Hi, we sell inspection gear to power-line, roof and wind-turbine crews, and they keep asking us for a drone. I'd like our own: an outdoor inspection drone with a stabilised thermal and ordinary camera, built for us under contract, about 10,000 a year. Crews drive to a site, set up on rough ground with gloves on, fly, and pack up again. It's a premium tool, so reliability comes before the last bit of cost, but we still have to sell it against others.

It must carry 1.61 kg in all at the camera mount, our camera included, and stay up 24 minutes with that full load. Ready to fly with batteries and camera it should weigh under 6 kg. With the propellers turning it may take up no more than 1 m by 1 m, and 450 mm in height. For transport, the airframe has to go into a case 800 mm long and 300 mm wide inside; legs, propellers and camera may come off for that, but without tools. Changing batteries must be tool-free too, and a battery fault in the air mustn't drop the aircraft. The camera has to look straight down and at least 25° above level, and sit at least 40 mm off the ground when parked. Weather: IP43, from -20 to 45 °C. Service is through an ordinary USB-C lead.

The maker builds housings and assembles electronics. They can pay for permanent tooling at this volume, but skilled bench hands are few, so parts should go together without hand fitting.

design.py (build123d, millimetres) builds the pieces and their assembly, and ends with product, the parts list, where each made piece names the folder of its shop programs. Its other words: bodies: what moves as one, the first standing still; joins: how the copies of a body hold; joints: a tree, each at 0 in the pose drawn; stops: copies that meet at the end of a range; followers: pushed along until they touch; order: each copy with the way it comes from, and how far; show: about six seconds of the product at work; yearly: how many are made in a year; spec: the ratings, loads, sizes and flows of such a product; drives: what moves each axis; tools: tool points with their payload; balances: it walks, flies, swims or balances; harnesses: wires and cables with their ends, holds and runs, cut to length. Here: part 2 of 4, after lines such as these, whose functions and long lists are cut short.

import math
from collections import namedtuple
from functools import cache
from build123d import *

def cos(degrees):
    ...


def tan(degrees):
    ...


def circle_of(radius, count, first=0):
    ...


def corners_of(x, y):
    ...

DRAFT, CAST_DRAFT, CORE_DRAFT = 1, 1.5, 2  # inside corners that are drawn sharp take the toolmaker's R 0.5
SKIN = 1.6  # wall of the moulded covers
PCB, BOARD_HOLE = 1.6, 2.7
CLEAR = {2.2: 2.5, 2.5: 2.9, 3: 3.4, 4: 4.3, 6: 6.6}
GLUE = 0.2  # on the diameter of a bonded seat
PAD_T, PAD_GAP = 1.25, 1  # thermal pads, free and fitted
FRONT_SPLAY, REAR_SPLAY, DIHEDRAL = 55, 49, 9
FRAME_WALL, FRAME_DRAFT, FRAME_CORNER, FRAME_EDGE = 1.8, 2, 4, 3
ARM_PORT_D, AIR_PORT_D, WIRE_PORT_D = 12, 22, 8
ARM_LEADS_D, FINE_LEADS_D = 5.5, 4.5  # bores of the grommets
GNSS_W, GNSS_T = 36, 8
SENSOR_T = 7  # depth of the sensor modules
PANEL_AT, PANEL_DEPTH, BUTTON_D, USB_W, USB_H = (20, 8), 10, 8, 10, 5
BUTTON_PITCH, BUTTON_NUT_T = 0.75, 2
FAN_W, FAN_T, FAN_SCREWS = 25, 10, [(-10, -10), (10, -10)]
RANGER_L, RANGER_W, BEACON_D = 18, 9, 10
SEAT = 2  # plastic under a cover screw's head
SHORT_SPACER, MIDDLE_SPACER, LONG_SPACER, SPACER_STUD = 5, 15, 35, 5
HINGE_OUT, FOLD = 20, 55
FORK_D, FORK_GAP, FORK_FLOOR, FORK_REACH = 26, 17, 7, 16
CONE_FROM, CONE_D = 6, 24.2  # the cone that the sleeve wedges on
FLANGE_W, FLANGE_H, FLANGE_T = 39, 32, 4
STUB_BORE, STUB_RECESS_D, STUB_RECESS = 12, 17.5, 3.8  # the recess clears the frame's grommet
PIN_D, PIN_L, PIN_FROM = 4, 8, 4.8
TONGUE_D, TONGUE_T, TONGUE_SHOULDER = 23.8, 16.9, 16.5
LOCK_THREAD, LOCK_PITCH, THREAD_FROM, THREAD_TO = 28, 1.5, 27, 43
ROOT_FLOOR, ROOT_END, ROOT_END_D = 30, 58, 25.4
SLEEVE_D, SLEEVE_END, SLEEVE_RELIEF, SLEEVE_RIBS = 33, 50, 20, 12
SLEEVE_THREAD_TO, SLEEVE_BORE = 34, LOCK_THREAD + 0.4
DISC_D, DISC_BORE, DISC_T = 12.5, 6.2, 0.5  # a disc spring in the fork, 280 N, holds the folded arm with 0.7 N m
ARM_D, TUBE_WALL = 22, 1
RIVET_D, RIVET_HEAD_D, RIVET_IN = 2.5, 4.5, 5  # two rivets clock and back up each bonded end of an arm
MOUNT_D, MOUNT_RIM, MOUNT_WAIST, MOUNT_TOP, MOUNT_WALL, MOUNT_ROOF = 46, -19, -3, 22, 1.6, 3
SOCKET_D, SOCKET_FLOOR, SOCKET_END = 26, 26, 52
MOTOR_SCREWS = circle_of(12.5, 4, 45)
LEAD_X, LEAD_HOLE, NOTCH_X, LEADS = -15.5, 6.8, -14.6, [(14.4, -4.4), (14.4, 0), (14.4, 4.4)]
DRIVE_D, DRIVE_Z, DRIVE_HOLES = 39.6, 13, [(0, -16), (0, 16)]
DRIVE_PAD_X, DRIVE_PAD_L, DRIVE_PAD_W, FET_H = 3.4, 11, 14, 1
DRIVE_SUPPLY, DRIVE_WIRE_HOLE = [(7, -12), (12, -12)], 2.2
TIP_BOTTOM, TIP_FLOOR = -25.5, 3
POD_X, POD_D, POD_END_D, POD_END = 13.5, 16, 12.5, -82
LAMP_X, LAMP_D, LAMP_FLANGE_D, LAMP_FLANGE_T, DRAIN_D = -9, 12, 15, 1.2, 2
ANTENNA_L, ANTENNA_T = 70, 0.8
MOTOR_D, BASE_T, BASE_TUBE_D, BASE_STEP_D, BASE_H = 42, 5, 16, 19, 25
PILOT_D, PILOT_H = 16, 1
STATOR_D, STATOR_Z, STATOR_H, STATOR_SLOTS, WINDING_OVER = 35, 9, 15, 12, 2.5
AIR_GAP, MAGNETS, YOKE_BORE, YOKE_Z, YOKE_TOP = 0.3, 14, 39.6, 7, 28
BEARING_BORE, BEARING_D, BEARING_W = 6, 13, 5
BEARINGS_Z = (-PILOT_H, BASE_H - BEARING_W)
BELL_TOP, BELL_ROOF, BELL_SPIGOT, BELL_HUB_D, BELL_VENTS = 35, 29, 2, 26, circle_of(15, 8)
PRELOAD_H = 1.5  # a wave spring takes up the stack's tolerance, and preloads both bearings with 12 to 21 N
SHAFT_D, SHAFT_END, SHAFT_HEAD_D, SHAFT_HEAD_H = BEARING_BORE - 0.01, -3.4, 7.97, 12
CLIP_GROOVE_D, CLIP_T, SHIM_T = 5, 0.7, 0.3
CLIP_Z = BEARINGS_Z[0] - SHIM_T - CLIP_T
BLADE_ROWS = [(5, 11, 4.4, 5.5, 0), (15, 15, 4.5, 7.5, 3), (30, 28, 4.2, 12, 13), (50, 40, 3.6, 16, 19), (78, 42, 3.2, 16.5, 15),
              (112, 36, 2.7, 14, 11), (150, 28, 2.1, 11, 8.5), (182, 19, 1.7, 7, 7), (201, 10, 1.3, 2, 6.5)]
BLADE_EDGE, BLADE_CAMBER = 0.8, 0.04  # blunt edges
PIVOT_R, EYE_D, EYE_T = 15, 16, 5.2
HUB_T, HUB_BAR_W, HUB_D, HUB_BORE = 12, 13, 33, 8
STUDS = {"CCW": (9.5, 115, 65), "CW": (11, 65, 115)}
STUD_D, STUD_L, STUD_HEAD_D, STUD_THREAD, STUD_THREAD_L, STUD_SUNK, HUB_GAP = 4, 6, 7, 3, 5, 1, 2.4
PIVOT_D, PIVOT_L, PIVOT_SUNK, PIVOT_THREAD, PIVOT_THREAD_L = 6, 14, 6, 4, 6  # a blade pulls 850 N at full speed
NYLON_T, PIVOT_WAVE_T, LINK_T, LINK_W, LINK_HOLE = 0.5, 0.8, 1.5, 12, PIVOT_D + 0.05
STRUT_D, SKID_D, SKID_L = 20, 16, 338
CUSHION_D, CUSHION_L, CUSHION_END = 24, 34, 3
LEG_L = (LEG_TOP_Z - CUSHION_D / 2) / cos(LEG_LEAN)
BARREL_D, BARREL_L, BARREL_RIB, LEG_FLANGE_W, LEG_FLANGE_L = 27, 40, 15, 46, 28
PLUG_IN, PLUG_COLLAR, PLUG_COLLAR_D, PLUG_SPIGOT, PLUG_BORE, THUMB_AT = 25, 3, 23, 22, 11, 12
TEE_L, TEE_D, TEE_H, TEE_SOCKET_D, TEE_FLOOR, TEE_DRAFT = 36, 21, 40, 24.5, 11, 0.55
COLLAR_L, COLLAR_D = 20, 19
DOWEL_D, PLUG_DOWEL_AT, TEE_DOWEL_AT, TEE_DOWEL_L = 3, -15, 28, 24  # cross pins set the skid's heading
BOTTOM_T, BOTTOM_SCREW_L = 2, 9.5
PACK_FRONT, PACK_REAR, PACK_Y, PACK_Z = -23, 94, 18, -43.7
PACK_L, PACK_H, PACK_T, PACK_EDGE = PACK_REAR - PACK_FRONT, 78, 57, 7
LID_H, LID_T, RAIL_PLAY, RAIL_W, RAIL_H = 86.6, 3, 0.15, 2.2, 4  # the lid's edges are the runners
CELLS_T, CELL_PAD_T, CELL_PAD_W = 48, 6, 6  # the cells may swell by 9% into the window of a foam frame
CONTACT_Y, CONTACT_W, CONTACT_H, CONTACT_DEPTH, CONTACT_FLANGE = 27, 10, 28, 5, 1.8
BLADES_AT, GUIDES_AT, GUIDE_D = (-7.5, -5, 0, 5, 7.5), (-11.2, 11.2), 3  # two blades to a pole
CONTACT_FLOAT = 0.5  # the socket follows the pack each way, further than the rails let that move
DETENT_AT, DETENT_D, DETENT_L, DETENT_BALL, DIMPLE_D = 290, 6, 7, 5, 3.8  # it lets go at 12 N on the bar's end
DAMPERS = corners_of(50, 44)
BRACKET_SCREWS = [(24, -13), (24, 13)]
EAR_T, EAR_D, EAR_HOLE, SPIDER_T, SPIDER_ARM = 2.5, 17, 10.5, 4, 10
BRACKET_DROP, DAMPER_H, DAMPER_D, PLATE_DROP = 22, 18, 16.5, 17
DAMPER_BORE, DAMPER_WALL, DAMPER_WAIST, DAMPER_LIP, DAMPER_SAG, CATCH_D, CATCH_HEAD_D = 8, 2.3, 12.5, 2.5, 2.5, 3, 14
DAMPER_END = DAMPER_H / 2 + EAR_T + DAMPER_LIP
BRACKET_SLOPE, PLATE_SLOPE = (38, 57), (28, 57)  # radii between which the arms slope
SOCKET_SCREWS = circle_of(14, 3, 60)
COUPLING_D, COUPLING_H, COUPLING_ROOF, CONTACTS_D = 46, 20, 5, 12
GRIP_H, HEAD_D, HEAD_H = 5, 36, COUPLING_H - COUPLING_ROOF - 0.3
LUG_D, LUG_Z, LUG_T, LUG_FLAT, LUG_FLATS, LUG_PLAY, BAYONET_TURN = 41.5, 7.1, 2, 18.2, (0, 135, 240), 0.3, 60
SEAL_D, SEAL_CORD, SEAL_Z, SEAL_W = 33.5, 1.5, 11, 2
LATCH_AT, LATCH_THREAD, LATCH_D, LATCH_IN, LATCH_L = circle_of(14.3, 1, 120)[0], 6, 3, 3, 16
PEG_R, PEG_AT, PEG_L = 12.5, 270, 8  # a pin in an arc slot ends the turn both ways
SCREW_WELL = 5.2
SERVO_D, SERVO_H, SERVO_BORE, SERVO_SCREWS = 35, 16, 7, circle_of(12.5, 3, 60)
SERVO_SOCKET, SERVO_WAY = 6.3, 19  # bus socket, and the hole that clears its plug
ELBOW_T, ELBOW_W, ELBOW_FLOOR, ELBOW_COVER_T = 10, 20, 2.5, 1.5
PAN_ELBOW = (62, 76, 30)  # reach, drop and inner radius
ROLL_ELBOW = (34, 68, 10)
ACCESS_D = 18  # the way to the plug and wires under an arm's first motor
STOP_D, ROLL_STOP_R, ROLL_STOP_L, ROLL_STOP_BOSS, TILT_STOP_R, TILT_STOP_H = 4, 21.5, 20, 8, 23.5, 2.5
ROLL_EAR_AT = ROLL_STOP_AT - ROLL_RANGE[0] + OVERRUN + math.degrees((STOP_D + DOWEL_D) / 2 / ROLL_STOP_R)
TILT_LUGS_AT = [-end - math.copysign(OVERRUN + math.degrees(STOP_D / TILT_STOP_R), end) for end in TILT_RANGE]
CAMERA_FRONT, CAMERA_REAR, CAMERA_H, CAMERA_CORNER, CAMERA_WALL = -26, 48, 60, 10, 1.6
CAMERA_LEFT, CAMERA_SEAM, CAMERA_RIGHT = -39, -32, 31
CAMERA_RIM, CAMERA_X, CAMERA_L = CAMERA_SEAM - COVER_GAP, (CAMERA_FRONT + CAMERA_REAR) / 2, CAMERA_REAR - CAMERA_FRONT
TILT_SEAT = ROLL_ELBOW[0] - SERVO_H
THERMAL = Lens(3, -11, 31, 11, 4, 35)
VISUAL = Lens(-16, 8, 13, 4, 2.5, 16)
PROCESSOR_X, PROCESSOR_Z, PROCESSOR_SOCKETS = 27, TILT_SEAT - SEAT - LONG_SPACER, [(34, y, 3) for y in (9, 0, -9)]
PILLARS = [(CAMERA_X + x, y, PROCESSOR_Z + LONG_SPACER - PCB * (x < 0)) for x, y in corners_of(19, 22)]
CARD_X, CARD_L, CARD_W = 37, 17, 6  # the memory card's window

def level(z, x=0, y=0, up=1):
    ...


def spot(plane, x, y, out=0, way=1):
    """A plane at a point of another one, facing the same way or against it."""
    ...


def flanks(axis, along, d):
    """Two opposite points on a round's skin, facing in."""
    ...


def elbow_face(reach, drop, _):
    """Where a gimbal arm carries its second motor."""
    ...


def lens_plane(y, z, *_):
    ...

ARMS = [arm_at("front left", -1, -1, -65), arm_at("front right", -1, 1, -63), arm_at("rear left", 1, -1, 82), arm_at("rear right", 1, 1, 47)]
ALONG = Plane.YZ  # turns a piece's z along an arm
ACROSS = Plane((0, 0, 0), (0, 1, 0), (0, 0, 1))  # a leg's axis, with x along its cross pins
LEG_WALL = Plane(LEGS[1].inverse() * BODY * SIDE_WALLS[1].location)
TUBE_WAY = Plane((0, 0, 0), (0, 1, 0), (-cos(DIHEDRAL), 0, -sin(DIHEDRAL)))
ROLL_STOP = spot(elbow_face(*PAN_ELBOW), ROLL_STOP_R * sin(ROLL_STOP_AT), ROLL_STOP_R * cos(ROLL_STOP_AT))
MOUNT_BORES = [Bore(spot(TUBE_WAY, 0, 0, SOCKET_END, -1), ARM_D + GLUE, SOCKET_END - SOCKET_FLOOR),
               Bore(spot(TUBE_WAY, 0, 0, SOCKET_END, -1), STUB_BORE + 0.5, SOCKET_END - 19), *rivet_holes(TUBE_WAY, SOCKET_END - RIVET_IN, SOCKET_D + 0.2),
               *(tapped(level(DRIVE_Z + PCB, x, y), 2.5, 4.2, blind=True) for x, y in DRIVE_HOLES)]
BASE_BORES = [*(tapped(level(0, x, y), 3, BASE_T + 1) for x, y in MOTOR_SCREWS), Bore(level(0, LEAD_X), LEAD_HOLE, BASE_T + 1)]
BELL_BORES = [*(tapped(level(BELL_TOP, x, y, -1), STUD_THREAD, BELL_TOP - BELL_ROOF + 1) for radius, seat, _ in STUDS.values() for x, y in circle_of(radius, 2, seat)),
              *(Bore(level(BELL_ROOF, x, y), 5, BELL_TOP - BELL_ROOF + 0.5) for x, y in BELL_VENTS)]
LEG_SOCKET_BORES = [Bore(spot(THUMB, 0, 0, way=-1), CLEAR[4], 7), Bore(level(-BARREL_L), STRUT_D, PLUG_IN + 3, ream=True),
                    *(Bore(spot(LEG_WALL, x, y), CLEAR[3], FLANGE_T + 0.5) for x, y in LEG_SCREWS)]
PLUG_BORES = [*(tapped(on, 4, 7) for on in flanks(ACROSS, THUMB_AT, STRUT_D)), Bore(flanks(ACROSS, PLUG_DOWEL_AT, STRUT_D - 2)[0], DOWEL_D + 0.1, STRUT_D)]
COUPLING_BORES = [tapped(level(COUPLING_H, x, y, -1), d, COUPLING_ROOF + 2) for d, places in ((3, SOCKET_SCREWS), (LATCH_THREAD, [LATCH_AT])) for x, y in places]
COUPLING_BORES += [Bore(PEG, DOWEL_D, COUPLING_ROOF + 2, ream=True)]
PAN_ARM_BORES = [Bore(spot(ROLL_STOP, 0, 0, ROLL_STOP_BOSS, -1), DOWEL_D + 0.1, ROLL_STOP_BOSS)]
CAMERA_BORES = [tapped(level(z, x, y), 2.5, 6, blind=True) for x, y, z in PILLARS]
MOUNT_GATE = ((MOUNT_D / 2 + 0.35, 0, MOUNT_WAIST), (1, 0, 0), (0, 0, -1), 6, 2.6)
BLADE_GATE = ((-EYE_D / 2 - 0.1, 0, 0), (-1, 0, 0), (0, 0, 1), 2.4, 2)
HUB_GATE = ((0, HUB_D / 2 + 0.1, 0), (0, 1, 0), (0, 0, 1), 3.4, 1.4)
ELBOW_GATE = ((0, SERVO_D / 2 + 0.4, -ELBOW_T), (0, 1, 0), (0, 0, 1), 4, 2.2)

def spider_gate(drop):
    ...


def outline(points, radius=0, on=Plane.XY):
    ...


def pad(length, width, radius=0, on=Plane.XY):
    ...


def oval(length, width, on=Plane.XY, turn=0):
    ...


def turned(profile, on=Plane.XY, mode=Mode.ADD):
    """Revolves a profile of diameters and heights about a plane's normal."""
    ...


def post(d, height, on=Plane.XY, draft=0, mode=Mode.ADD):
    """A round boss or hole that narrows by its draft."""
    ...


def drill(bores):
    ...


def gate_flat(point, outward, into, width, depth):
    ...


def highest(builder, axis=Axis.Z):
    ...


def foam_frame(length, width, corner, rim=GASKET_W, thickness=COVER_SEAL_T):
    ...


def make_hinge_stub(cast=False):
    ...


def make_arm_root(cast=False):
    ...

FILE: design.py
def make_lock_sleeve(cast=False):
    with BuildPart() as sleeve:
        turned([(FORK_D, CONE_FROM), (SLEEVE_D - 3.4, CONE_FROM), (SLEEVE_D - 1, FORK_REACH), (SLEEVE_D, SLEEVE_END), (0, SLEEVE_END), (0, FORK_REACH), (CONE_D, FORK_REACH)])
        for k, (x, y) in enumerate(circle_of(SLEEVE_D / 2 - 0.6, SLEEVE_RIBS)):
            extrude(pad(3.6, 4, 0.8, Plane((x, y, SLEEVE_END), (x, y, 0), (0, 0, -1))), SLEEVE_END - FORK_REACH - 1, taper=DRAFT)
        if cast:
            post(LOCK_THREAD - 2.2, SLEEVE_END - FORK_REACH, level(SLEEVE_END, up=-1), 0.6, Mode.SUBTRACT)
        else:
            turned([(0, FORK_REACH), (SLEEVE_BORE, FORK_REACH), (SLEEVE_BORE, SLEEVE_RELIEF), (LOCK_THREAD, SLEEVE_RELIEF), (LOCK_THREAD, SLEEVE_THREAD_TO),
                    (SLEEVE_BORE, SLEEVE_THREAD_TO), (SLEEVE_BORE, SLEEVE_END - 1.5), (SLEEVE_BORE + 1, SLEEVE_END), (0, SLEEVE_END)], mode=Mode.SUBTRACT)
    return sleeve.part


def make_motor_mount(cast=False):
    with BuildPart() as mount:
        height, ceiling = MOUNT_TOP - MOUNT_RIM, MOUNT_TOP - MOUNT_ROOF
        turned([(0, MOUNT_RIM), (MOUNT_D, MOUNT_RIM), (MOUNT_D + 0.6, MOUNT_WAIST), (MOUNT_D - 1.8, MOUNT_TOP), (0, MOUNT_TOP)])
        fillet(highest(mount), 1)
        post(SOCKET_D, SOCKET_END - 12, spot(TUBE_WAY, 0, 0, SOCKET_END, -1), -DRAFT)
        with BuildPart(mode=Mode.SUBTRACT):
            post(MOUNT_D - 2 * MOUNT_WALL, height - MOUNT_ROOF, level(MOUNT_RIM), CAST_DRAFT)
            for x, y in DRIVE_HOLES:
                extrude(oval(12, 6, level(ceiling, x, y + math.copysign(3, y), -1), 90), ceiling - DRIVE_Z - PCB, taper=4, mode=Mode.SUBTRACT)
            # the land that cools the drive's transistors
            extrude(pad(DRIVE_PAD_L, DRIVE_PAD_W, 4, level(ceiling, DRIVE_PAD_X, up=-1)), ceiling - DRIVE_Z - PCB - FET_H - PAD_GAP, taper=5, mode=Mode.SUBTRACT)
            post(PILOT_D, 1.8, level(ceiling, up=-1), 20, Mode.SUBTRACT)
        post(ARM_D - 0.5, SOCKET_END - 19, spot(TUBE_WAY, 0, 0, SOCKET_END, -1), DIHEDRAL + CAST_DRAFT, Mode.SUBTRACT)
        # seat of the motor's pilot, with room for its clip and shaft
        turned([(0, 0), (PILOT_D + 0.3, 0), (PILOT_D + 0.2, -1.3), (12, -1.3), (11.8, CLIP_Z - 0.4), (7.4, CLIP_Z - 0.4), (7, SHAFT_END - 0.4), (0, SHAFT_END - 0.4)], level(MOUNT_TOP), Mode.SUBTRACT)
        for x, y in MOTOR_SCREWS:
            post(CLEAR[3], MOUNT_ROOF, level(ceiling, x, y), -CORE_DRAFT, Mode.SUBTRACT)
        extrude(oval(LEAD_HOLE + 1.2, LEAD_HOLE, level(ceiling, LEAD_X - 0.6)), MOUNT_ROOF, mode=Mode.SUBTRACT)
        gate_flat(*MOUNT_GATE)
        if not cast:
            drill(MOUNT_BORES)
    return mount.part


def pod_profile(inset):
    """Diameters and heights of the antenna pod, inset from its skin."""
    return [(0, TIP_BOTTOM + TIP_FLOOR), (POD_D - 2 * inset, TIP_BOTTOM + TIP_FLOOR), (POD_END_D - 2 * inset, POD_END + inset), (0, POD_END + inset)]


def make_tip_cover():
    with BuildPart() as cover:
        lip, floor, seat = MOUNT_D - 2 * MOUNT_WALL - 0.3, TIP_BOTTOM + TIP_FLOOR, DRIVE_Z - LONG_SPACER
        turned([(0, TIP_BOTTOM), (MOUNT_D - 2.4, TIP_BOTTOM), (MOUNT_D - 0.6, TIP_BOTTOM + SKIN), (MOUNT_D, MOUNT_RIM), (lip, MOUNT_RIM), (lip - 0.2, MOUNT_RIM + 1.5),
                (lip - 2, MOUNT_RIM + 1.5), (lip - 2.3, floor), (0, floor)])
        turned(pod_profile(0), level(0, POD_X))
        fillet(cover.edges().group_by(Axis.Z)[0], 2)
        turned(pod_profile(SKIN), level(0, POD_X), Mode.SUBTRACT)
        for x, y in DRIVE_HOLES:
            post(7.4, seat - floor, level(floor, x, y), 3)
            post(5.2, seat - SEAT - TIP_BOTTOM, level(TIP_BOTTOM, x, y), DRAFT, Mode.SUBTRACT)
            post(CLEAR[2.5], SEAT, level(seat, x, y, -1), mode=Mode.SUBTRACT)
        post(LAMP_D + GLUE, TIP_FLOOR, level(TIP_BOTTOM, LAMP_X), mode=Mode.SUBTRACT)
        post(DRAIN_D, SKIN, level(POD_END, POD_X), mode=Mode.SUBTRACT)  # the antenna's edge parts it into two slits
    return cover.part


def make_lamp_lens():
    with BuildPart() as lens:
        post(LAMP_D, TIP_FLOOR + 2, draft=DRAFT)
        fillet(highest(lens), 2)
        post(LAMP_FLANGE_D, LAMP_FLANGE_T, level(-LAMP_FLANGE_T))
        post(LAMP_D - 3, TIP_FLOOR + 1.8, level(-LAMP_FLANGE_T), 6, Mode.SUBTRACT)
    return lens.part


def make_drive_board():
    with BuildPart() as board:
        post(DRIVE_D, PCB)
        extrude(oval(20, LEAD_HOLE, level(0, NOTCH_X - 10)), PCB, mode=Mode.SUBTRACT)
        for d, places in ((BOARD_HOLE, DRIVE_HOLES), (DRIVE_WIRE_HOLE, DRIVE_SUPPLY + LEADS)):
            for x, y in places:
                post(d, PCB, level(0, x, y), mode=Mode.SUBTRACT)
    return board.part


def antenna_plan():
    """The strip's edges follow the pod's bore."""
    _, (top, z1), (end, z0), _ = pod_profile(SKIN)
    narrow, wide = end / 2 - 0.05, (end + (top - end) * ANTENNA_L / (z1 - z0)) / 2 - 0.05
    return [(-narrow, 0), (narrow, 0), (wide, ANTENNA_L), (-wide, ANTENNA_L)]


def make_antenna_board():
    with BuildPart() as board:
        extrude(outline(antenna_plan()), ANTENNA_T)
    return board.part


# ---------------------------------------------------------------- motors and propellers


def make_motor_base():
    with BuildPart() as base:
        low, high, tube, seat = BEARINGS_Z[0] + BEARING_W, BEARINGS_Z[1], BASE_TUBE_D - 0.04, BEARING_D + 0.02
        turned([(BEARING_D + 0.6, -PILOT_H), (PILOT_D, -PILOT_H), (PILOT_D, 0), (MOTOR_D, 0), (MOTOR_D, BASE_T - 1), (MOTOR_D - 2, BASE_T),
                (BASE_STEP_D, BASE_T), (BASE_STEP_D, STATOR_Z), (tube, STATOR_Z), (tube, BASE_H - 0.3), (tube - 0.6, BASE_H),
                (BEARING_D + 0.6, BASE_H), (seat, BASE_H - 0.3), (seat, high), (BEARING_D - 1.5, high), (BEARING_D - 1.5, low),
                (seat, low), (seat, 0.3 - PILOT_H)])
        drill(BASE_BORES)
    return base.part


def make_motor_bell():
    with BuildPart() as bell:  # it is balanced with its magnets to grade G 6.3; the putty isn't drawn
        spigot, foot, bore = YOKE_BORE - 0.04, YOKE_TOP - BELL_SPIGOT, SHAFT_D - 0.02
        turned([(bore, BELL_ROOF), (spigot - 3, BELL_ROOF), (spigot - 3, foot), (spigot - 0.6, foot), (spigot, foot + 0.3), (spigot, YOKE_TOP),
                (MOTOR_D, YOKE_TOP), (MOTOR_D, BELL_ROOF + 0.5), (MOTOR_D - 4, BELL_ROOF + 2), (BELL_HUB_D, BELL_ROOF + 4), (BELL_HUB_D, BELL_TOP),
                (bore, BELL_TOP)])
        drill(BELL_BORES)
    return bell.part


def make_motor_shaft():
    with BuildPart() as shaft:
        top = BELL_TOP + SHAFT_HEAD_H
        turned([(0, SHAFT_END), (SHAFT_D - 0.6, SHAFT_END), (SHAFT_D, SHAFT_END + 0.3), (SHAFT_D, CLIP_Z), (CLIP_GROOVE_D, CLIP_Z),
                (CLIP_GROOVE_D, CLIP_Z + CLIP_T + 0.05), (SHAFT_D, CLIP_Z + CLIP_T + 0.05), (SHAFT_D, BELL_TOP),
                (SHAFT_HEAD_D, BELL_TOP), (SHAFT_HEAD_D, top - 0.6), (SHAFT_HEAD_D - 1.2, top), (0, top)])
    return shaft.part


def make_bell_spacer():
    return make_ring(8, BEARING_BORE + 0.2, BELL_ROOF - BASE_H - PRELOAD_H)


def propeller_hub(hand, cast):
    radius, seat, keyhole = STUDS[hand]
    with BuildPart() as hub:
        floor = STUD_L - HUB_GAP
        ledge = floor + STUD_SUNK
        post(HUB_D, ledge, draft=CORE_DRAFT)
        extrude(oval(2 * PIVOT_R + HUB_BAR_W, HUB_BAR_W), HUB_T, taper=CAST_DRAFT)
        for turn in (0, 180):
            for width, z in ((STUD_D + 0.2, 0), (STUD_HEAD_D + 0.6, ledge)):
                with BuildSketch(level(z)):
                    with BuildLine():
                        track = CenterArc((0, 0), radius, turn + min(seat, keyhole), abs(seat - keyhole))
                    SlotArc(track, width)
                extrude(amount=HUB_T - z, taper=-CAST_DRAFT, mode=Mode.SUBTRACT)
        for angle, z in ((seat, floor), (keyhole, 0)):
            for x, y in circle_of(radius, 2, angle):
                post(STUD_HEAD_D + 0.3, ledge - z, level(z, x, y), -CAST_DRAFT, Mode.SUBTRACT)
        post(HUB_BORE - 1.6, HUB_T, draft=-CORE_DRAFT, mode=Mode.SUBTRACT)
        for side in (-1, 1):
            extrude(oval(7, 3.6, level(HUB_T, side * 7.8, up=-1), 90), HUB_T - 3, taper=CORE_DRAFT, mode=Mode.SUBTRACT)
            post(PIVOT_D - 1, PIVOT_SUNK - 0.5, level(HUB_T, side * PIVOT_R, up=-1), CORE_DRAFT, Mode.SUBTRACT)
        gate_flat(*HUB_GATE)
        if not cast:
            post(HUB_BORE, HUB_T, mode=Mode.SUBTRACT)
            for side in (-1, 1):  # a pivot's shoulder stands one diameter deep in a close bore, so that its neck isn't bent
                post(PIVOT_D + 0.01, PIVOT_SUNK, level(HUB_T, side * PIVOT_R, up=-1), mode=Mode.SUBTRACT)
                post(PIVOT_THREAD, HUB_T, level(0, side * PIVOT_R), mode=Mode.SUBTRACT)
    return hub.part


def make_propeller_hub_ccw(cast=False):
    return propeller_hub("CCW", cast)


def make_propeller_hub_cw(cast=False):
    return propeller_hub("CW", cast)


def make_hub_link():
    with BuildPart() as link:
        extrude(oval(2 * PIVOT_R + LINK_W, LINK_W), LINK_T)
        for side in (-1, 1):
            post(LINK_HOLE, LINK_T, level(0, side * PIVOT_R), mode=Mode.SUBTRACT)
    return link.part


def blade_skin(row, side):
    """Points of a section from leading to trailing edge: its back (1), its face (-1) or its middle (0)."""
    x, chord, thickness, lead, angle = row
    fullness = [(0, 0), (0.06, 0.5), (0.16, 0.85), (0.32, 1), (0.55, 0.85), (0.8, 0.45), (1, 0)]
    camber = BLADE_CAMBER * chord * min(angle / 6, 1)
    return [(x, lead - s * chord, (lead - s * chord) * tan(angle) + 4 * camber * s * (1 - s) + side * (BLADE_EDGE + full * (thickness - BLADE_EDGE)) / 2) for s, full in fullness]


@cache
def make_blade_ccw():
    with BuildPart() as blade:  # a propeller's two blades are paired by their moment to 3 g mm
        for row in BLADE_ROWS:
            back, face = ([p[1:] for p in blade_skin(row, side)] for side in (1, -1))
            with BuildSketch(Plane.YZ.offset(row[0])):
                with BuildLine():
                    Spline(*back)
                    Line(back[-1], face[-1])
                    Spline(*face[::-1])
                    Line(face[0], back[0])
                make_face()
        loft()
        post(EYE_D, EYE_T / 2, draft=3)
        post(EYE_D, EYE_T / 2, level(0, up=-1), 3)
        gate_flat(*BLADE_GATE)
        Cylinder(PIVOT_D / 2 + 0.1, EYE_T, mode=Mode.SUBTRACT)
    return blade.part


def make_blade_cw():
    with BuildPart() as blade:
        mirror(make_blade_ccw(), Plane.XZ)
    return blade.part


# ---------------------------------------------------------------- legs


def make_leg_socket(cast=False):
    with BuildPart() as socket:
        extrude(pad(LEG_FLANGE_W, 30, 0, level(0, 0, -15, -1)), LEG_FLANGE_L, taper=CAST_DRAFT)
        split(bisect_by=LEG_WALL.offset(FLANGE_T), keep=Keep.BOTTOM)
        post(BARREL_D, BARREL_L, level(0, up=-1), CAST_DRAFT)
        extrude(pad(12, 8, 1.5, level(0, 0, BARREL_RIB - 4, -1)), BARREL_L, taper=CAST_DRAFT)
        extrude(pad(7, 20, 0, level(0, 0, -18, -1)), LEG_FLANGE_L, taper=CAST_DRAFT)
        split(bisect_by=LEG_WALL, keep=Keep.TOP)
        post(STRUT_D - 0.8, BARREL_L - 3, level(-BARREL_L), CAST_DRAFT, Mode.SUBTRACT)
        if not cast:
            drill(LEG_SOCKET_BORES)
    return socket.part


def make_leg_plug():
    with BuildPart() as plug:
        pin, spigot, end = STRUT_D - 0.06, STRUT_D - 2 * TUBE_WALL - GLUE, -PLUG_COLLAR - PLUG_SPIGOT
        turned([(PLUG_BORE, end), (spigot - 1, end), (spigot, end + 0.5), (spigot, -PLUG_COLLAR), (PLUG_COLLAR_D, -PLUG_COLLAR), (PLUG_COLLAR_D, 0),
                (pin, 0), (pin, PLUG_IN - 1), (pin - 2, PLUG_IN), (PLUG_BORE, PLUG_IN)])
        drill(PLUG_BORES)
    return plug.part


def make_skid_tee():
    with BuildPart() as tee:
        turned([(0, -TEE_L / 2), (TEE_D - 1, -TEE_L / 2), (TEE_D, 2 - TEE_L / 2), (TEE_D, TEE_L / 2 - 2), (TEE_D - 1, TEE_L / 2), (0, TEE_L / 2)], ALONG)
        turned([(0, 0), (TEE_D - 2, 0), (TEE_SOCKET_D, TEE_FLOOR), (TEE_SOCKET_D, TEE_H - 2), (TEE_SOCKET_D - 1, TEE_H), (0, TEE_H)])
        post(STRUT_D + GLUE / 2, TEE_H - TEE_FLOOR, level(TEE_FLOOR), -TEE_DRAFT, Mode.SUBTRACT)
        post(STRUT_D - 2, TEE_FLOOR, level(TEE_FLOOR, up=-1), 12, Mode.SUBTRACT)
        post(DOWEL_D + 0.1, TEE_SOCKET_D + 2, flanks(ACROSS, TEE_DOWEL_AT, TEE_SOCKET_D + 2)[0], mode=Mode.SUBTRACT)
        for way in (-1, 1):
            post(SKID_D + GLUE / 2, TEE_L / 2, spot(ALONG, 0, 0, way=way), -TEE_DRAFT, Mode.SUBTRACT)
    return tee.part


def make_skid_collar():
    return make_ring(COLLAR_D, SKID_D + GLUE, COLLAR_L)


def make_skid_cushion():
    with BuildPart() as cushion:
        post(CUSHION_D, CUSHION_L)
        fillet(cushion.edges().filter_by(GeomType.CIRCLE), 2.5)
        post(SKID_D - 0.8, CUSHION_L - CUSHION_END, mode=Mode.SUBTRACT)
    return cushion.part


# ---------------------------------------------------------------- gimbal


def spider_face(slope, drop):
    """Diameters and heights of the face by which a four-armed plate is screwed on."""
    return [(0, 0), (2 * slope[0], 0), (2 * slope[1], drop), (200, drop)]


def spider(slope, drop, hub_d, tail=0):
    """Four arms that slope from a hub to the dampers' ears; a tail takes the screws."""
    with BuildPart() as plate:
        height = drop + EAR_T
        spare = 2 * height * tan(CAST_DRAFT)
        post(hub_d, height, draft=CAST_DRAFT)
        if tail:
            extrude(pad(tail, 36, 6, level(0, tail / 2)), height, taper=CAST_DRAFT)
        for x, y in DAMPERS:
            extrude(pad(math.hypot(x, y), SPIDER_ARM + spare, 0, Plane((x / 2, y / 2, 0), (x, y, 0), (0, 0, 1))), height, taper=CAST_DRAFT)
            post(EAR_D + spare, height, level(0, x, y), CAST_DRAFT)
        turned([*spider_face(slope, drop), (200, height), (2 * slope[1] - 5, height), (2 * slope[0] - 3, SPIDER_T), (0, SPIDER_T)], mode=Mode.INTERSECT)
        for x, y in DAMPERS:
            post(EAR_HOLE, EAR_T, level(drop, x, y), mode=Mode.SUBTRACT)
        gate_flat(*spider_gate(drop))
    return plate.part


def make_gimbal_bracket():
    with BuildPart() as bracket:
        add(spider(BRACKET_SLOPE, BRACKET_DROP, 34, BRACKET_SCREWS[0][0] + 6))
        post(18, SPIDER_T, draft=-4, mode=Mode.SUBTRACT)
        for x, y in BRACKET_SCREWS:
            post(CLEAR[3], SPIDER_T, level(0, x, y), -CORE_DRAFT, Mode.SUBTRACT)
    return bracket.part


def make_damper_plate():
    with BuildPart() as plate:
        add(spider(PLATE_SLOPE, PLATE_DROP, COUPLING_D - 2))
        post(CLEAR[LATCH_THREAD], SPIDER_T, level(0, *LATCH_AT), -CORE_DRAFT, Mode.SUBTRACT)
        post(LEAD_HOLE, SPIDER_T, draft=-CAST_DRAFT, mode=Mode.SUBTRACT)
        for x, y in SOCKET_SCREWS:
            post(CLEAR[3], SPIDER_T, level(0, x, y), -CORE_DRAFT, Mode.SUBTRACT)
    return plate.part


def make_damper():
    with BuildPart() as damper:
        seat, neck, lip = DAMPER_H / 2, DAMPER_H / 2 + EAR_T, EAR_HOLE + 4
        Sphere(DAMPER_D / 2)
        for way in (-1, 1):
            turned([(0, 4), (DAMPER_WAIST, 4), (DAMPER_WAIST, seat - 2), (lip, seat - 1), (lip, seat), (EAR_HOLE, seat), (EAR_HOLE, neck),
                    (lip, neck), (lip, neck + 0.8), (EAR_HOLE - 0.5, DAMPER_END), (0, DAMPER_END)], level(0, up=way))
        Sphere(DAMPER_D / 2 - DAMPER_WALL, mode=Mode.SUBTRACT)
        Cylinder(DAMPER_BORE / 2, 2 * DAMPER_H, mode=Mode.SUBTRACT)
    return damper.part


def make_damper_pin():
    """Plugs a damper's upper neck, hangs free through the lower one, and catches the gimbal if the rubber tears."""
    with BuildPart() as pin:
        end, plug = -2 * DAMPER_END - DAMPER_SAG - 4, DAMPER_BORE + 0.4
        turned([(0, end), (CATCH_D - 0.8, end), (CATCH_D, end + 0.8), (CATCH_D, end + 3.2), (CATCH_D + 0.5, -5), (plug - 1, -5), (plug - 0.1, -4.4), (plug, 0),
                (CATCH_HEAD_D, 0), (CATCH_HEAD_D, 1.5), (plug - 3, 1.5), (plug - 3.3, -3.5), (0, -3.5)])
    return pin.part


def lug_plan(z, play=0, turn=0):
    with BuildSketch(level(z)) as plan:
        Circle(LUG_D / 2 + play)
        for heading in LUG_FLATS:
            with PolarLocations(LUG_FLAT + play + 5, 1, heading + turn):
                Rectangle(10, LUG_D, mode=Mode.SUBTRACT)
    return plan.sketch


def make_gimbal_socket():
    with BuildPart() as socket:
        mouth, roof, lip, groove, bore = GRIP_H + 0.1, COUPLING_H - COUPLING_ROOF, 2 * (LUG_FLAT + LUG_PLAY), LUG_D + 2 * LUG_PLAY + 0.4, HEAD_D + 0.06
        turned([(lip - 0.4, mouth), (COUPLING_D - 1, mouth), (COUPLING_D, mouth + 0.5), (COUPLING_D, COUPLING_H), (CONTACTS_D + GLUE, COUPLING_H), (CONTACTS_D + GLUE, roof),
                (bore, roof), (bore, SEAL_Z - 0.2), (lip - 0.4, LUG_Z + LUG_T + 0.3), (groove, LUG_Z + LUG_T + 0.3), (groove, LUG_Z), (lip - 0.4, LUG_Z)])
        extrude(lug_plan(mouth, LUG_PLAY, BAYONET_TURN), LUG_Z - mouth, mode=Mode.SUBTRACT)
        drill(COUPLING_BORES)
    return socket.part


def make_gimbal_head():
    with BuildPart() as head:  # the grip's knurl isn't drawn
        turned([(SERVO_BORE + 1, 0), (COUPLING_D, 0), (COUPLING_D, GRIP_H - 0.5), (COUPLING_D - 1, GRIP_H), (HEAD_D, GRIP_H), (HEAD_D, LUG_Z), (LUG_D, LUG_Z),
                (LUG_D, LUG_Z + LUG_T - 0.5), (LUG_D - 1, LUG_Z + LUG_T), (HEAD_D, LUG_Z + LUG_T), (HEAD_D, SEAL_Z), (SEAL_D, SEAL_Z), (SEAL_D, SEAL_Z + SEAL_W),
                (HEAD_D, SEAL_Z + SEAL_W), (HEAD_D, HEAD_H - 0.7), (HEAD_D - 1.4, HEAD_H), (CONTACTS_D + 2 + GLUE, HEAD_H), (CONTACTS_D + 2 + GLUE, ELBOW_FLOOR),
                (SERVO_BORE + 1, ELBOW_FLOOR)])
        with BuildPart(mode=Mode.SUBTRACT):
            post(COUPLING_D, LUG_T, level(LUG_Z))
            extrude(lug_plan(LUG_Z), LUG_T, mode=Mode.SUBTRACT)
        for x, y in SERVO_SCREWS:
            post(CLEAR[2.5], ELBOW_FLOOR, level(0, x, y), mode=Mode.SUBTRACT)
            post(SCREW_WELL, HEAD_H, level(ELBOW_FLOOR, x, y), mode=Mode.SUBTRACT)
        post(LATCH_D + 0.05, LATCH_IN + 0.5, level(HEAD_H, *LATCH_AT, -1), mode=Mode.SUBTRACT)
        with BuildSketch(level(HEAD_H)):
            with BuildLine():
                track = CenterArc((0, 0), PEG_R, PEG_AT - BAYONET_TURN, BAYONET_TURN)
            SlotArc(track, DOWEL_D + 0.2)
        extrude(amount=-LATCH_IN - 0.5, mode=Mode.SUBTRACT)
    return head.part


def strap(size, section, start, stop, mode=Mode.ADD):
    """Carries a section (across, out from the inner face) along a gimbal arm: straight, round its bend, and straight again."""
    reach, drop, radius = size
    bend = (reach - radius, 0, -ELBOW_T - radius)
    entry = outline(section, on=Plane((bend[0], 0, -ELBOW_T), (0, 1, 0), (1, 0, 0)))
    extrude(entry, start - bend[0], mode=mode)
    revolve(entry, Axis(bend, (0, 1, 0)), 90, mode=mode)
    extrude(outline(section, on=Plane((reach, 0, bend[2]), (0, 1, 0), (0, 0, -1))), drop + bend[2] - stop, mode=mode)


def elbow(size):
    """A gimbal arm: two motor seats at a right angle, with a wire channel between them."""
    with BuildPart() as arm:
        face, half, depth = spot(elbow_face(*size), 0, 0, way=-1), ELBOW_W / 2, ELBOW_T - ELBOW_FLOOR
        for seat in (level(-ELBOW_T), face):
            post(SERVO_D + 0.6, ELBOW_T, seat, CAST_DRAFT)
        strap(size, [(-half, 0), (half, 0), (half - 1, ELBOW_T), (1 - half, ELBOW_T)], 10, 10)
        strap(size, [(4 - half, ELBOW_FLOOR), (half - 4, ELBOW_FLOOR), (half - 3, ELBOW_T + 1), (3 - half, ELBOW_T + 1)], 10, 10, Mode.SUBTRACT)
        post(SERVO_D - 4, depth, face.offset(ELBOW_FLOOR), -3, Mode.SUBTRACT)
        with BuildPart(mode=Mode.SUBTRACT):
            post(SERVO_D - 4, depth, level(-depth), -3)
            for x, y in SERVO_SCREWS:
                extrude(oval(11, 7, Plane((1.2 * x, 1.2 * y, -depth), (x, y, 0), (0, 0, 1))), depth, taper=3, mode=Mode.SUBTRACT)
        post(SERVO_WAY, ELBOW_FLOOR, face, -3, Mode.SUBTRACT)
        post(ACCESS_D, ELBOW_FLOOR, level(-ELBOW_T), -CORE_DRAFT, Mode.SUBTRACT)
        for x, y in SERVO_SCREWS:
            post(CLEAR[2.5], ELBOW_T, level(-ELBOW_T, x, y), -CAST_DRAFT, Mode.SUBTRACT)
            post(CLEAR[2.5], ELBOW_FLOOR, spot(face, x, y), -CAST_DRAFT, Mode.SUBTRACT)
        gate_flat(*ELBOW_GATE)
    return arm.part


def elbow_cover(size):
    with BuildPart() as cover:
        half, top = ELBOW_W / 2 - 1.2, ELBOW_T + ELBOW_COVER_T
        post(SERVO_D - 0.4, ELBOW_COVER_T, spot(elbow_face(*size), 0, 0, -ELBOW_T, -1), 3)
        strap(size, [(-half, ELBOW_T), (half, ELBOW_T), (half - 0.1, top), (0.1 - half, top)], SERVO_D / 2 + 0.8, 10)
    return cover.part


def make_pan_arm(cast=False):
    with BuildPart() as arm:
        add(elbow(PAN_ELBOW))
        post(DOWEL_D + 4, ROLL_STOP_BOSS, ROLL_STOP, CAST_DRAFT)
        if not cast:
            drill(PAN_ARM_BORES)
    return arm.part

def make_roll_arm():
    with BuildPart() as arm:
        add(elbow(ROLL_ELBOW))
        (x, y), = circle_of(ROLL_STOP_R - 1.2, 1, ROLL_EAR_AT)
        extrude(pad(7.4, STOP_D + 0.3, 1, Plane((x, y, -ELBOW_T), (x, y, 0), (0, 0, 1))), ELBOW_T, taper=CAST_DRAFT)
        post(STOP_D, TILT_STOP_H, spot(elbow_face(*ROLL_ELBOW), TILT_STOP_R, 0), CAST_DRAFT)
    return arm.part


def make_pan_arm_cover():
    return elbow_cover(PAN_ELBOW)


def make_roll_arm_cover():
    return elbow_cover(ROLL_ELBOW)


def camera_half(to, edge, inset=0):
    """The solid shape of the camera from its seam to one side, inset from its skin."""
    with BuildPart() as body:
        seam = level(CAMERA_SEAM, CAMERA_X) if to > CAMERA_SEAM else level(CAMERA_RIM, CAMERA_X, up=-1)
        extrude(pad(CAMERA_L - 2 * inset, CAMERA_H - 2 * inset, CAMERA_CORNER - inset, seam), abs(to - seam.origin.Z) - inset, taper=1.2)
        fillet(highest(body, Axis(seam.origin, seam.z_dir)), edge - inset)
    return body.part


def make_camera_shell(cast=False):
    with BuildPart() as shell:
        add(camera_half(CAMERA_RIGHT, 5))
        for lens in (THERMAL, VISUAL):
            post(lens.bore + 7, lens.hood + 4, lens_plane(*lens).offset(-4), CORE_DRAFT)
        for angle in TILT_LUGS_AT:
            post(STOP_D, TILT_STOP_H, level(CAMERA_RIGHT, *circle_of(TILT_STOP_R, 1, angle)[0]), CAST_DRAFT)
        with BuildPart(mode=Mode.SUBTRACT):
            add(camera_half(CAMERA_RIGHT, 5, CAMERA_WALL))
            post(SERVO_D + 1 + 2 * CAMERA_WALL, SERVO_H, level(TILT_SEAT - SEAT), -CORE_DRAFT, Mode.SUBTRACT)
            for x, y, z in PILLARS:
                extrude(oval(14, 5.5, level(z, x, y + math.copysign(1 if x < 0 else 4, y)), 90), CAMERA_RIGHT - z, taper=-CORE_DRAFT, mode=Mode.SUBTRACT)
        # the tilt motor's well
        post(SERVO_D + 1, SERVO_H, level(TILT_SEAT), -CORE_DRAFT, Mode.SUBTRACT)
        post(SERVO_WAY, SEAT, level(TILT_SEAT - SEAT), mode=Mode.SUBTRACT)
        for x, y in SERVO_SCREWS:
            post(CLEAR[2.5], SEAT, level(TILT_SEAT - SEAT, -x, y), mode=Mode.SUBTRACT)
        for lens in (THERMAL, VISUAL):
            post(lens.bore, lens.hood + 4, lens_plane(*lens).offset(-4), -CAST_DRAFT, Mode.SUBTRACT)
            post(lens.bore + 2 + GLUE, lens.hood - lens.seat, lens_plane(*lens).offset(lens.seat), -CAST_DRAFT, Mode.SUBTRACT)
        if not cast:
            drill(CAMERA_BORES)
    return shell.part


def make_camera_gasket():
    return foam_frame(CAMERA_L, CAMERA_H, CAMERA_CORNER)


def make_camera_cover():
    with BuildPart() as cover:
        seat = PROCESSOR_Z - PCB - MIDDLE_SPACER
        add(camera_half(CAMERA_LEFT, 4))
        add(camera_half(CAMERA_LEFT, 4, CAMERA_WALL), mode=Mode.SUBTRACT)
        for x, y, _ in PILLARS:
            post(8, seat - CAMERA_LEFT - 1, level(seat, x, y, -1), -5)
            post(5.4, seat - SEAT - CAMERA_LEFT, level(CAMERA_LEFT, x, y), 5, Mode.SUBTRACT)
            post(CLEAR[2.5], SEAT, level(seat, x, y, -1), mode=Mode.SUBTRACT)
        extrude(oval(CARD_L, CARD_W, level(CAMERA_LEFT, CARD_X), 90), CAMERA_WALL, mode=Mode.SUBTRACT)
        for k in range(4):  # cooling grooves
            extrude(oval(36, 2, level(CAMERA_LEFT, CAMERA_FRONT + 10 + 4 * k), 90), 0.4, taper=20, mode=Mode.SUBTRACT)
    return cover.part


def make_card_cap():
    with BuildPart() as cap:
        extrude(oval(CARD_L + 0.4, CARD_W + 0.4, turn=90), CAMERA_WALL + 0.2)
        extrude(oval(CARD_L + 6, CARD_W + 3, level(0, up=-1), 90), 1, taper=10)
    return cap.part


# ---------------------------------------------------------------- bought parts


def make_ring(outside, bore, length):
    """Tubes, washers and bearing rings."""
    with BuildPart() as ring:
        turned([(bore, 0), (outside, 0), (outside, length), (bore, length)])
    return ring.part


def make_block(length, width, height):
    with BuildPart() as block:
        extrude(pad(length, width, 1), height)
    return block.part


def hexagon(across, on=Plane.XY):
    return outline(circle_of(across / 2 / cos(30), 6), on=on)


def plug_socket(ways, on):
    """The mouth of a JST SH socket."""
    extrude(pad(ways + 1.2, 3, 0, on), -2.6, mode=Mode.SUBTRACT)


def make_button_screw(d, length):
    head, height, key = {2.5: (4.7, 1.4, 1.5), 3: (5.7, 1.65, 2)}[d]
    with BuildPart() as screw:
        turned([(0, -length), (0.76 * d, -length), (d, 0.12 * d - length), (d, 0), (head, 0), (head, 0.15 * height), (0.91 * head, 0.4 * height), (0.45 * head, height), (0, height)])
        extrude(hexagon(key, level(height)), -0.7 * height, mode=Mode.SUBTRACT)
    return screw.part


def make_tapping_screw():
    with BuildPart() as screw:
        turned([(0, -BOTTOM_SCREW_L), (0.4, -BOTTOM_SCREW_L), (2.2, 1.8 - BOTTOM_SCREW_L), (2.2, 0), (4.2, 0), (4.2, 1), (2.8, 1.8), (0, 1.8)])
        for size in ((2.2, 0.5), (0.5, 2.2)):
            extrude(pad(*size, 0, level(1.8)), -1, mode=Mode.SUBTRACT)
    return screw.part


def make_shoulder_screw(d, length, thread_d, thread_length):
    with BuildPart() as screw:
        head, top = {4: 7, 6: 10}[d], length + 3
        turned([(0, -thread_length), (thread_d, -thread_length), (thread_d, 0), (d, 0), (d, length), (head, length), (head, top - 0.5), (head - 1, top), (0, top)])
        extrude(hexagon(d / 2, level(top)), -2, mode=Mode.SUBTRACT)
    return screw.part


def make_thumb_screw():
    with BuildPart() as screw:
        turned([(0, -10), (4, -10), (4, 0), (8, 0), (8, 6), (16, 6), (16, 9.5), (0, 9.5)])
        for x, y in circle_of(8.3, 18):
            post(1.6, 3.5, level(6, x, y), mode=Mode.SUBTRACT)
    return screw.part


def make_spacer(length):
    with BuildPart() as spacer:
        extrude(hexagon(4.5), length)
        post(2.5, SPACER_STUD, level(0, up=-1))
        post(2.5, min(length - 1, 6), level(length, up=-1), mode=Mode.SUBTRACT)
    return spacer.part


def make_hinge_pin():
    with BuildPart() as pin:
        ridge = PIN_D + 0.06
        turned([(0, 0), (PIN_D - 0.8, 0), (PIN_D, 0.4), (PIN_D, PIN_L / 2), (ridge, PIN_L / 2 + 0.5), (ridge, PIN_L - 0.4), (PIN_D - 0.8, PIN_L), (0, PIN_L)])
    return pin.part


def make_dowel(length):
    with BuildPart() as pin:
        post(DOWEL_D, length)
        chamfer(pin.edges().filter_by(GeomType.CIRCLE), 0.3)
    return pin.part


def make_o_ring(bore, cord):
    with BuildPart() as seal:
        Torus((bore + cord) / 2, cord / 2)
    return seal.part


def make_latch_body():
    with BuildPart() as body:
        post(LATCH_THREAD, LATCH_L)
        extrude(hexagon(8, level(LATCH_L, up=-1)), LATCH_L - COUPLING_ROOF - SPIDER_T)
        post(LATCH_D + 0.05, LATCH_L, mode=Mode.SUBTRACT)
    return body.part


def make_latch_pin():
    with BuildPart() as pin:
        turned([(0, -LATCH_IN), (LATCH_D - 0.6, -LATCH_IN), (LATCH_D, 0.3 - LATCH_IN), (LATCH_D, LATCH_L), (7, LATCH_L), (7, LATCH_L + 6), (12, LATCH_L + 8),
                (12, LATCH_L + 11), (0, LATCH_L + 12)])
    return pin.part


def make_blanking_plug():
    with BuildPart() as plug:
        turned([(0, -1), (ACCESS_D + 1, -1), (ACCESS_D + 2, 0), (ACCESS_D + 0.4, 0), (ACCESS_D + 0.6, ELBOW_FLOOR), (ACCESS_D - 3, ELBOW_FLOOR), (ACCESS_D - 3, 0.5), (0, 0.5)])
    return plug.part


def make_damper_bush():
    with BuildPart() as bush:
        turned([(6.6, -1), (EAR_HOLE + 1, -1), (EAR_HOLE + 1, 0), (DAMPER_BORE + 0.4, 0), (DAMPER_BORE + 0.4, 5), (6.6, 5)])
    return bush.part


def make_button_nut():
    with BuildPart() as nut:
        extrude(hexagon(BUTTON_D + 2), BUTTON_NUT_T)
        post(BUTTON_D, BUTTON_NUT_T, mode=Mode.SUBTRACT)
    return nut.part


def make_shaft_clip():
    with BuildPart() as clip:
        add(make_ring(11, CLIP_GROOVE_D, CLIP_T))
        extrude(pad(6, 4.1, 0, level(0, 3)), CLIP_T, mode=Mode.SUBTRACT)
    return clip.part


def make_stator():
    with BuildPart() as stator:
        with BuildSketch():
            Circle(STATOR_D / 2)
            Circle(STATOR_D / 2 - 1.2, mode=Mode.SUBTRACT)
            with PolarLocations(STATOR_D / 2, STATOR_SLOTS, 180 / STATOR_SLOTS):
                Rectangle(4, 1.6, mode=Mode.SUBTRACT)
            with PolarLocations(STATOR_D / 2 - 4.5, STATOR_SLOTS):
                Rectangle(8, 2.6)
            Circle(BASE_STEP_D / 2 + 0.5)
            Circle(BASE_TUBE_D / 2, mode=Mode.SUBTRACT)
        extrude(amount=STATOR_H)
        for x, y in circle_of(BASE_STEP_D / 2 + 1, STATOR_SLOTS):  # coils
            extrude(oval(STATOR_H + 2 * WINDING_OVER, 5.2, Plane((x, y, STATOR_H / 2), (0, 0, 1), (x, y, 0))), 5.2)
    return stator.part


def make_magnet_ring():
    with BuildPart() as ring:
        with BuildSketch(level(STATOR_Z - 0.5)):
            Circle(YOKE_BORE / 2 + 0.5)
            Circle(STATOR_D / 2 + AIR_GAP, mode=Mode.SUBTRACT)
            with PolarLocations(YOKE_BORE / 2, MAGNETS):
                Rectangle(6, 1.4, mode=Mode.SUBTRACT)
        extrude(amount=STATOR_H + 1)
        turned([(YOKE_BORE, YOKE_Z), (MOTOR_D, YOKE_Z), (MOTOR_D, YOKE_TOP), (YOKE_BORE, YOKE_TOP)])
    return ring.part


def make_servo_stator():
    with BuildPart() as stator:
        turned([(SERVO_BORE - 0.1, 0), (SERVO_D, 0), (SERVO_D, SERVO_H / 2), (SERVO_BORE + 2.1, SERVO_H / 2), (SERVO_BORE + 2.1, 2), (SERVO_BORE - 0.1, 2)])
        for x, y in SERVO_SCREWS:
            post(2.5, 5, level(0, x, y), mode=Mode.SUBTRACT)
        plug_socket(8, Plane((SERVO_SOCKET, 0, 0), (0, 1, 0), (0, 0, -1)))
    return stator.part


def make_servo_rotor():
    with BuildPart() as rotor:
        middle = SERVO_H / 2
        turned([(SERVO_BORE, 2.3), (SERVO_BORE + 2, 2.3), (SERVO_BORE + 2, middle), (14, middle), (14, middle + 0.4), (SERVO_D, middle + 0.4), (SERVO_D, SERVO_H), (SERVO_BORE, SERVO_H)])
        for x, y in SERVO_SCREWS:
            post(2.5, 5, level(SERVO_H, x, y, -1), mode=Mode.SUBTRACT)
    return rotor.part


def make_slip_ring():
    with BuildPart() as ring:
        turned([(6.1, 0.5), (SERVO_BORE + 0.9, 0.5), (SERVO_BORE + 0.9, ELBOW_FLOOR), (CONTACTS_D + 2, ELBOW_FLOOR), (CONTACTS_D + 2, HEAD_H), (0, HEAD_H), (0, 6), (6.1, 6)])
    return ring.part


def make_slip_ring_rotor():
    with BuildPart() as rotor:
        turned([(0, 0), (SERVO_BORE - 0.2, 0), (SERVO_BORE - 0.2, 2), (6, 2), (6, SERVO_H + 6), (0, SERVO_H + 6)])
    return rotor.part


def make_camera_core(lens):
    """A camera module: its bezel seats in the hood, round a sunk lens."""
    bore, length = lens.bore, lens.length
    with BuildPart() as core:
        turned([(0, -length), (bore - 0.2, -length), (bore - 0.2, 0), (bore + 2, 0), (bore + 2, 1.5), (bore - 1, 1.5), (0.7 * bore, -2), (0.4 * bore, -1), (0, -0.6)])
        plug_socket(4, level(-length, up=-1))
    return core.part


def make_video_processor():
    with BuildPart() as board:
        extrude(pad(36, 50, 6, level(0, PROCESSOR_X)), -PCB)
        x, _, height = PROCESSOR_SOCKETS[0]
        extrude(pad(12, 30, 1, level(0, x)), height)
        for ways, place in zip((8, 4, 4), PROCESSOR_SOCKETS):
            plug_socket(ways, Plane(place))
        mouth = level(CAMERA_LEFT + CAMERA_WALL + 1.5 - PROCESSOR_Z, CARD_X)  # upright microSD socket
        extrude(pad(3, 14, 0, mouth), -PCB - mouth.origin.Z)
        extrude(pad(1.1, 11.2, 0, mouth), 13.5, mode=Mode.SUBTRACT)
        for x, y, _ in PILLARS:
            post(BOARD_HOLE, PCB, level(-PCB, x, y), mode=Mode.SUBTRACT)
    return board.part


def make_sensor(length, width, lens_d, places):
    """A camera module that is bonded behind a cover, with its lenses through it."""
    with BuildPart() as sensor:
        extrude(pad(length, width, 2), -SENSOR_T)
        plug_socket(4, level(-SENSOR_T, up=-1))
        for x in places:
            turned([(0, 0), (lens_d, 0), (lens_d, 2.6), (lens_d - 1.5, 2.6), (lens_d - 3, 1.8), (0, 2.3)], level(0, x))
    return sensor.part


def make_ranger():
    with BuildPart() as ranger:
        extrude(pad(RANGER_L + 4, RANGER_W + 4, 2), -SENSOR_T)
        plug_socket(4, level(-SENSOR_T, up=-1))
        extrude(oval(RANGER_L, RANGER_W), 2.4)
        for side in (-1, 1):
            post(6, 0.8, level(2.4, side * (RANGER_L - RANGER_W) / 2, up=-1), mode=Mode.SUBTRACT)
    return ranger.part


def make_beacon():
    with BuildPart() as beacon:
        post(BEACON_D, 6)
        fillet(highest(beacon), 3.5)
        post(BEACON_D + 5, SENSOR_T, level(0, up=-1))
        plug_socket(2, level(-SENSOR_T, up=-1))
    return beacon.part


def make_satellite_receiver():
    with BuildPart() as receiver:
        extrude(pad(GNSS_W, GNSS_W, 1), -GNSS_T)
        plug_socket(6, level(-GNSS_T, up=-1))
    return receiver.part


def make_power_button():
    with BuildPart() as button:
        turned([(0, -PANEL_DEPTH), (BUTTON_D, -PANEL_DEPTH), (BUTTON_D, 0), (BUTTON_D + 2, 0), (BUTTON_D + 1.4, 1), (BUTTON_D - 2, 1), (BUTTON_D - 2, 1.8), (0, 1.8)])
    return button.part


def make_service_socket():
    with BuildPart() as socket:
        extrude(oval(USB_W, USB_H, turn=90), -PANEL_DEPTH)
        extrude(oval(USB_W + 3, USB_H + 3, turn=90), 1)
        extrude(oval(8.34, 2.56, level(1), 90), -6.2, mode=Mode.SUBTRACT)  # USB-C receptacle
        extrude(pad(0.7, 6.7, 0, level(-5.2)), 4.5)
    return socket.part


def make_fan():
    with BuildPart() as fan:
        extrude(pad(FAN_W, FAN_W, 2), FAN_T)
        turned([(12, 0), (FAN_W - 1.6, 0), (FAN_W - 1.6, FAN_T), (12, FAN_T)], mode=Mode.SUBTRACT)
        for x, y in circle_of(5.5, 7):
            extrude(outline([(-3, -2), (-3, -1.4), (3, 2), (3, 1.4)], on=Plane((x, y, FAN_T / 2), (0, 0, 1), (x, y, 0))), 6.4)
        for x, y in corners_of(*FAN_SCREWS[1]):
            post(2.8, FAN_T, level(0, x, y), mode=Mode.SUBTRACT)
    return fan.part


def make_cell_pack():
    with BuildPart() as pack:
        extrude(pad(PACK_L - 8, PACK_H - 7, 6, level(LID_T)), CELLS_T)
        fillet(highest(pack), 4)
        front = Plane((-PACK_L / 2, 0, CONTACT_Y - PACK_Y), (0, 0, 1), (1, 0, 0))
        extrude(pad(CONTACT_W, CONTACT_H, 0, front), 12)
        for y in BLADES_AT:  # the contact springs in the slots aren't drawn
            extrude(pad(6.6, 1.5, 0, spot(front, 0, y)), 7, mode=Mode.SUBTRACT)
        for y in GUIDES_AT:
            turned([(0, 0), (GUIDE_D + 1.1, 0), (GUIDE_D + 0.1, 1), (GUIDE_D + 0.1, 11), (0, 11)], spot(front, 0, y), Mode.SUBTRACT)
    return pack.part


def make_battery_socket():
    with BuildPart() as socket:
        extrude(pad(CONTACT_W, CONTACT_H), -CONTACT_DEPTH)
        half, barb = CONTACT_W / 2, CONTACT_W / 2 + CONTACT_FLOAT + 0.7
        for side in (-1, 1):  # latch arms, which catch behind the keel's wall
            extrude(pad(4.4, 9, 0, level(0, side * half)), -CONTACT_DEPTH, mode=Mode.SUBTRACT)
            latch = [(half - 0.8, 0), (half, 0), (half, -1.9), (barb, -1.9), (half, -CONTACT_DEPTH), (half - 0.8, -CONTACT_DEPTH)]
            extrude(outline([(side * x, z) for x, z in latch], on=Plane.XZ), 4, both=True)
        extrude(pad(CONTACT_W + 4, CONTACT_H + 6, 1), CONTACT_FLANGE)
        for y in BLADES_AT:
            extrude(pad(6, 1, 0, level(CONTACT_FLANGE, 0, y)), 5)
            extrude(pad(6, 1, 0, level(CONTACT_FLANGE + 5, 0, y)), 1, taper=20)
        for y in GUIDES_AT:  # they centre the socket before the blades enter
            turned([(0, 0), (GUIDE_D, 0), (GUIDE_D, 7.5), (GUIDE_D - 1.8, 10), (0, 10)], level(CONTACT_FLANGE, 0, y))
    return socket.part


def make_detent_body():
    with BuildPart() as body:
        turned([(0, -DETENT_L), (DETENT_D - 0.6, -DETENT_L), (DETENT_D, 0.5 - DETENT_L), (DETENT_D, -1), (DETENT_D + 0.5, -1), (DETENT_D + 0.5, -0.1),
                (DETENT_BALL - 0.8, -0.1), (DETENT_BALL + 0.1, -0.9), (DETENT_BALL + 0.1, -DETENT_BALL - 0.1), (0, -DETENT_BALL - 0.1)])
    return body.part


def make_detent_ball():
    with BuildPart() as ball:
        Sphere(DETENT_BALL / 2)
    return ball.part


def make_mount_grommet():
    with BuildPart() as grommet:
        turned([(ARM_LEADS_D, 0), (STUB_BORE + 1.4, 0), (STUB_BORE + 1, 3), (ARM_LEADS_D, 3)])
    return grommet.part


def make_grommet(hole, bore):
    with BuildPart() as grommet:
        turned([(bore, -1.2), (hole + 3, -1.2), (hole + 3, 0), (hole + 0.4, 0), (hole + 0.4, FRAME_WALL), (hole + 1.6, FRAME_WALL), (hole - 1, FRAME_WALL + 1.5), (bore, FRAME_WALL + 1.5)])
    return grommet.part


def arm_tube_length(arm):
    return arm.run / cos(DIHEDRAL) - HINGE_OUT - ROOT_FLOOR - SOCKET_FLOOR


def make_tube(d, length, hole=0, places=()):
    with BuildPart() as tube:
        add(make_ring(d, d - 2 * TUBE_WALL, length))
        for along in places:
            post(hole, d + 2, flanks(Plane.XY, along, d + 2)[0], mode=Mode.SUBTRACT)
    return tube.part


def rivet_places(arm):
    """Where an arm's tube is drilled, from its inner end."""
    return ROOT_END - RIVET_IN - ROOT_FLOOR, arm_tube_length(arm) - (SOCKET_END - RIVET_IN - SOCKET_FLOOR)


def make_rivet():
    """A countersunk blind rivet as set: it fills its hole, and bulges behind the tube's wall."""
    with BuildPart() as rivet:
        grip = (ROOT_END_D - ARM_D) / 2 + TUBE_WALL + 0.08
        turned([(0, 0.6), (1.3, 0.6), (1.3, 0), (RIVET_HEAD_D, 0), (RIVET_D, (RIVET_HEAD_D - RIVET_D) / 2), (RIVET_D, grip), (RIVET_D + 1.1, grip + 0.09),
                (RIVET_D + 1.1, grip + 1), (RIVET_D - 0.3, grip + 2), (0, grip + 2)])
    return rivet.part


def make_fold_spring():
    with BuildPart() as spring:
        rise = (FORK_GAP - TONGUE_T) / 2
        turned([(DISC_D, 0), (DISC_D, DISC_T), (DISC_BORE, DISC_T + rise), (DISC_BORE, rise)])
    return spring.part


STRUT_L = LEG_L - TEE_FLOOR - BARREL_L - PLUG_COLLAR
MOUNT_GROMMET = spot(TUBE_WAY, 0, 0, 23.5, -1).location

# ---------------------------------------------------------------- assembly

if __name__ == "__main__":
    m25x6, m25x14, m3x8, m3x10 = (make_button_screw(*size) for size in ((2.5, 6), (2.5, 14), (3, 8), (3, 10)))
    short_spacer, middle_spacer, long_spacer = (make_spacer(length) for length in (SHORT_SPACER, MIDDLE_SPACER, LONG_SPACER))
    pivot_screw, thumb_screw, tapping_screw = make_shoulder_screw(PIVOT_D, PIVOT_L, PIVOT_THREAD, PIVOT_THREAD_L), make_thumb_screw(), make_tapping_screw()
    nylon_washer, wave_washer = make_ring(12, 6.2, NYLON_T), make_ring(12, 6.4, PIVOT_WAVE_T)
    shim, lead_bush, lamp, mount_grommet = make_ring(8, BEARING_BORE + 0.1, SHIM_T), make_ring(7, ARM_LEADS_D, BASE_T), make_ring(LAMP_FLANGE_D, 0, PCB), make_mount_grommet()
    damper_pin, damper_bush, damper_washer = make_damper_pin(), make_damper_bush(), make_ring(CATCH_HEAD_D, CATCH_D - 0.08, 0.3)
    stub, root, sleeve, pin, grommet = make_hinge_stub(), make_arm_root(), make_lock_sleeve(), make_hinge_pin(), make_grommet(ARM_PORT_D, ARM_LEADS_D)
    front_tube, rear_tube = (make_tube(ARM_D, arm_tube_length(arm), RIVET_D, rivet_places(arm)) for arm in ARMS[::2])
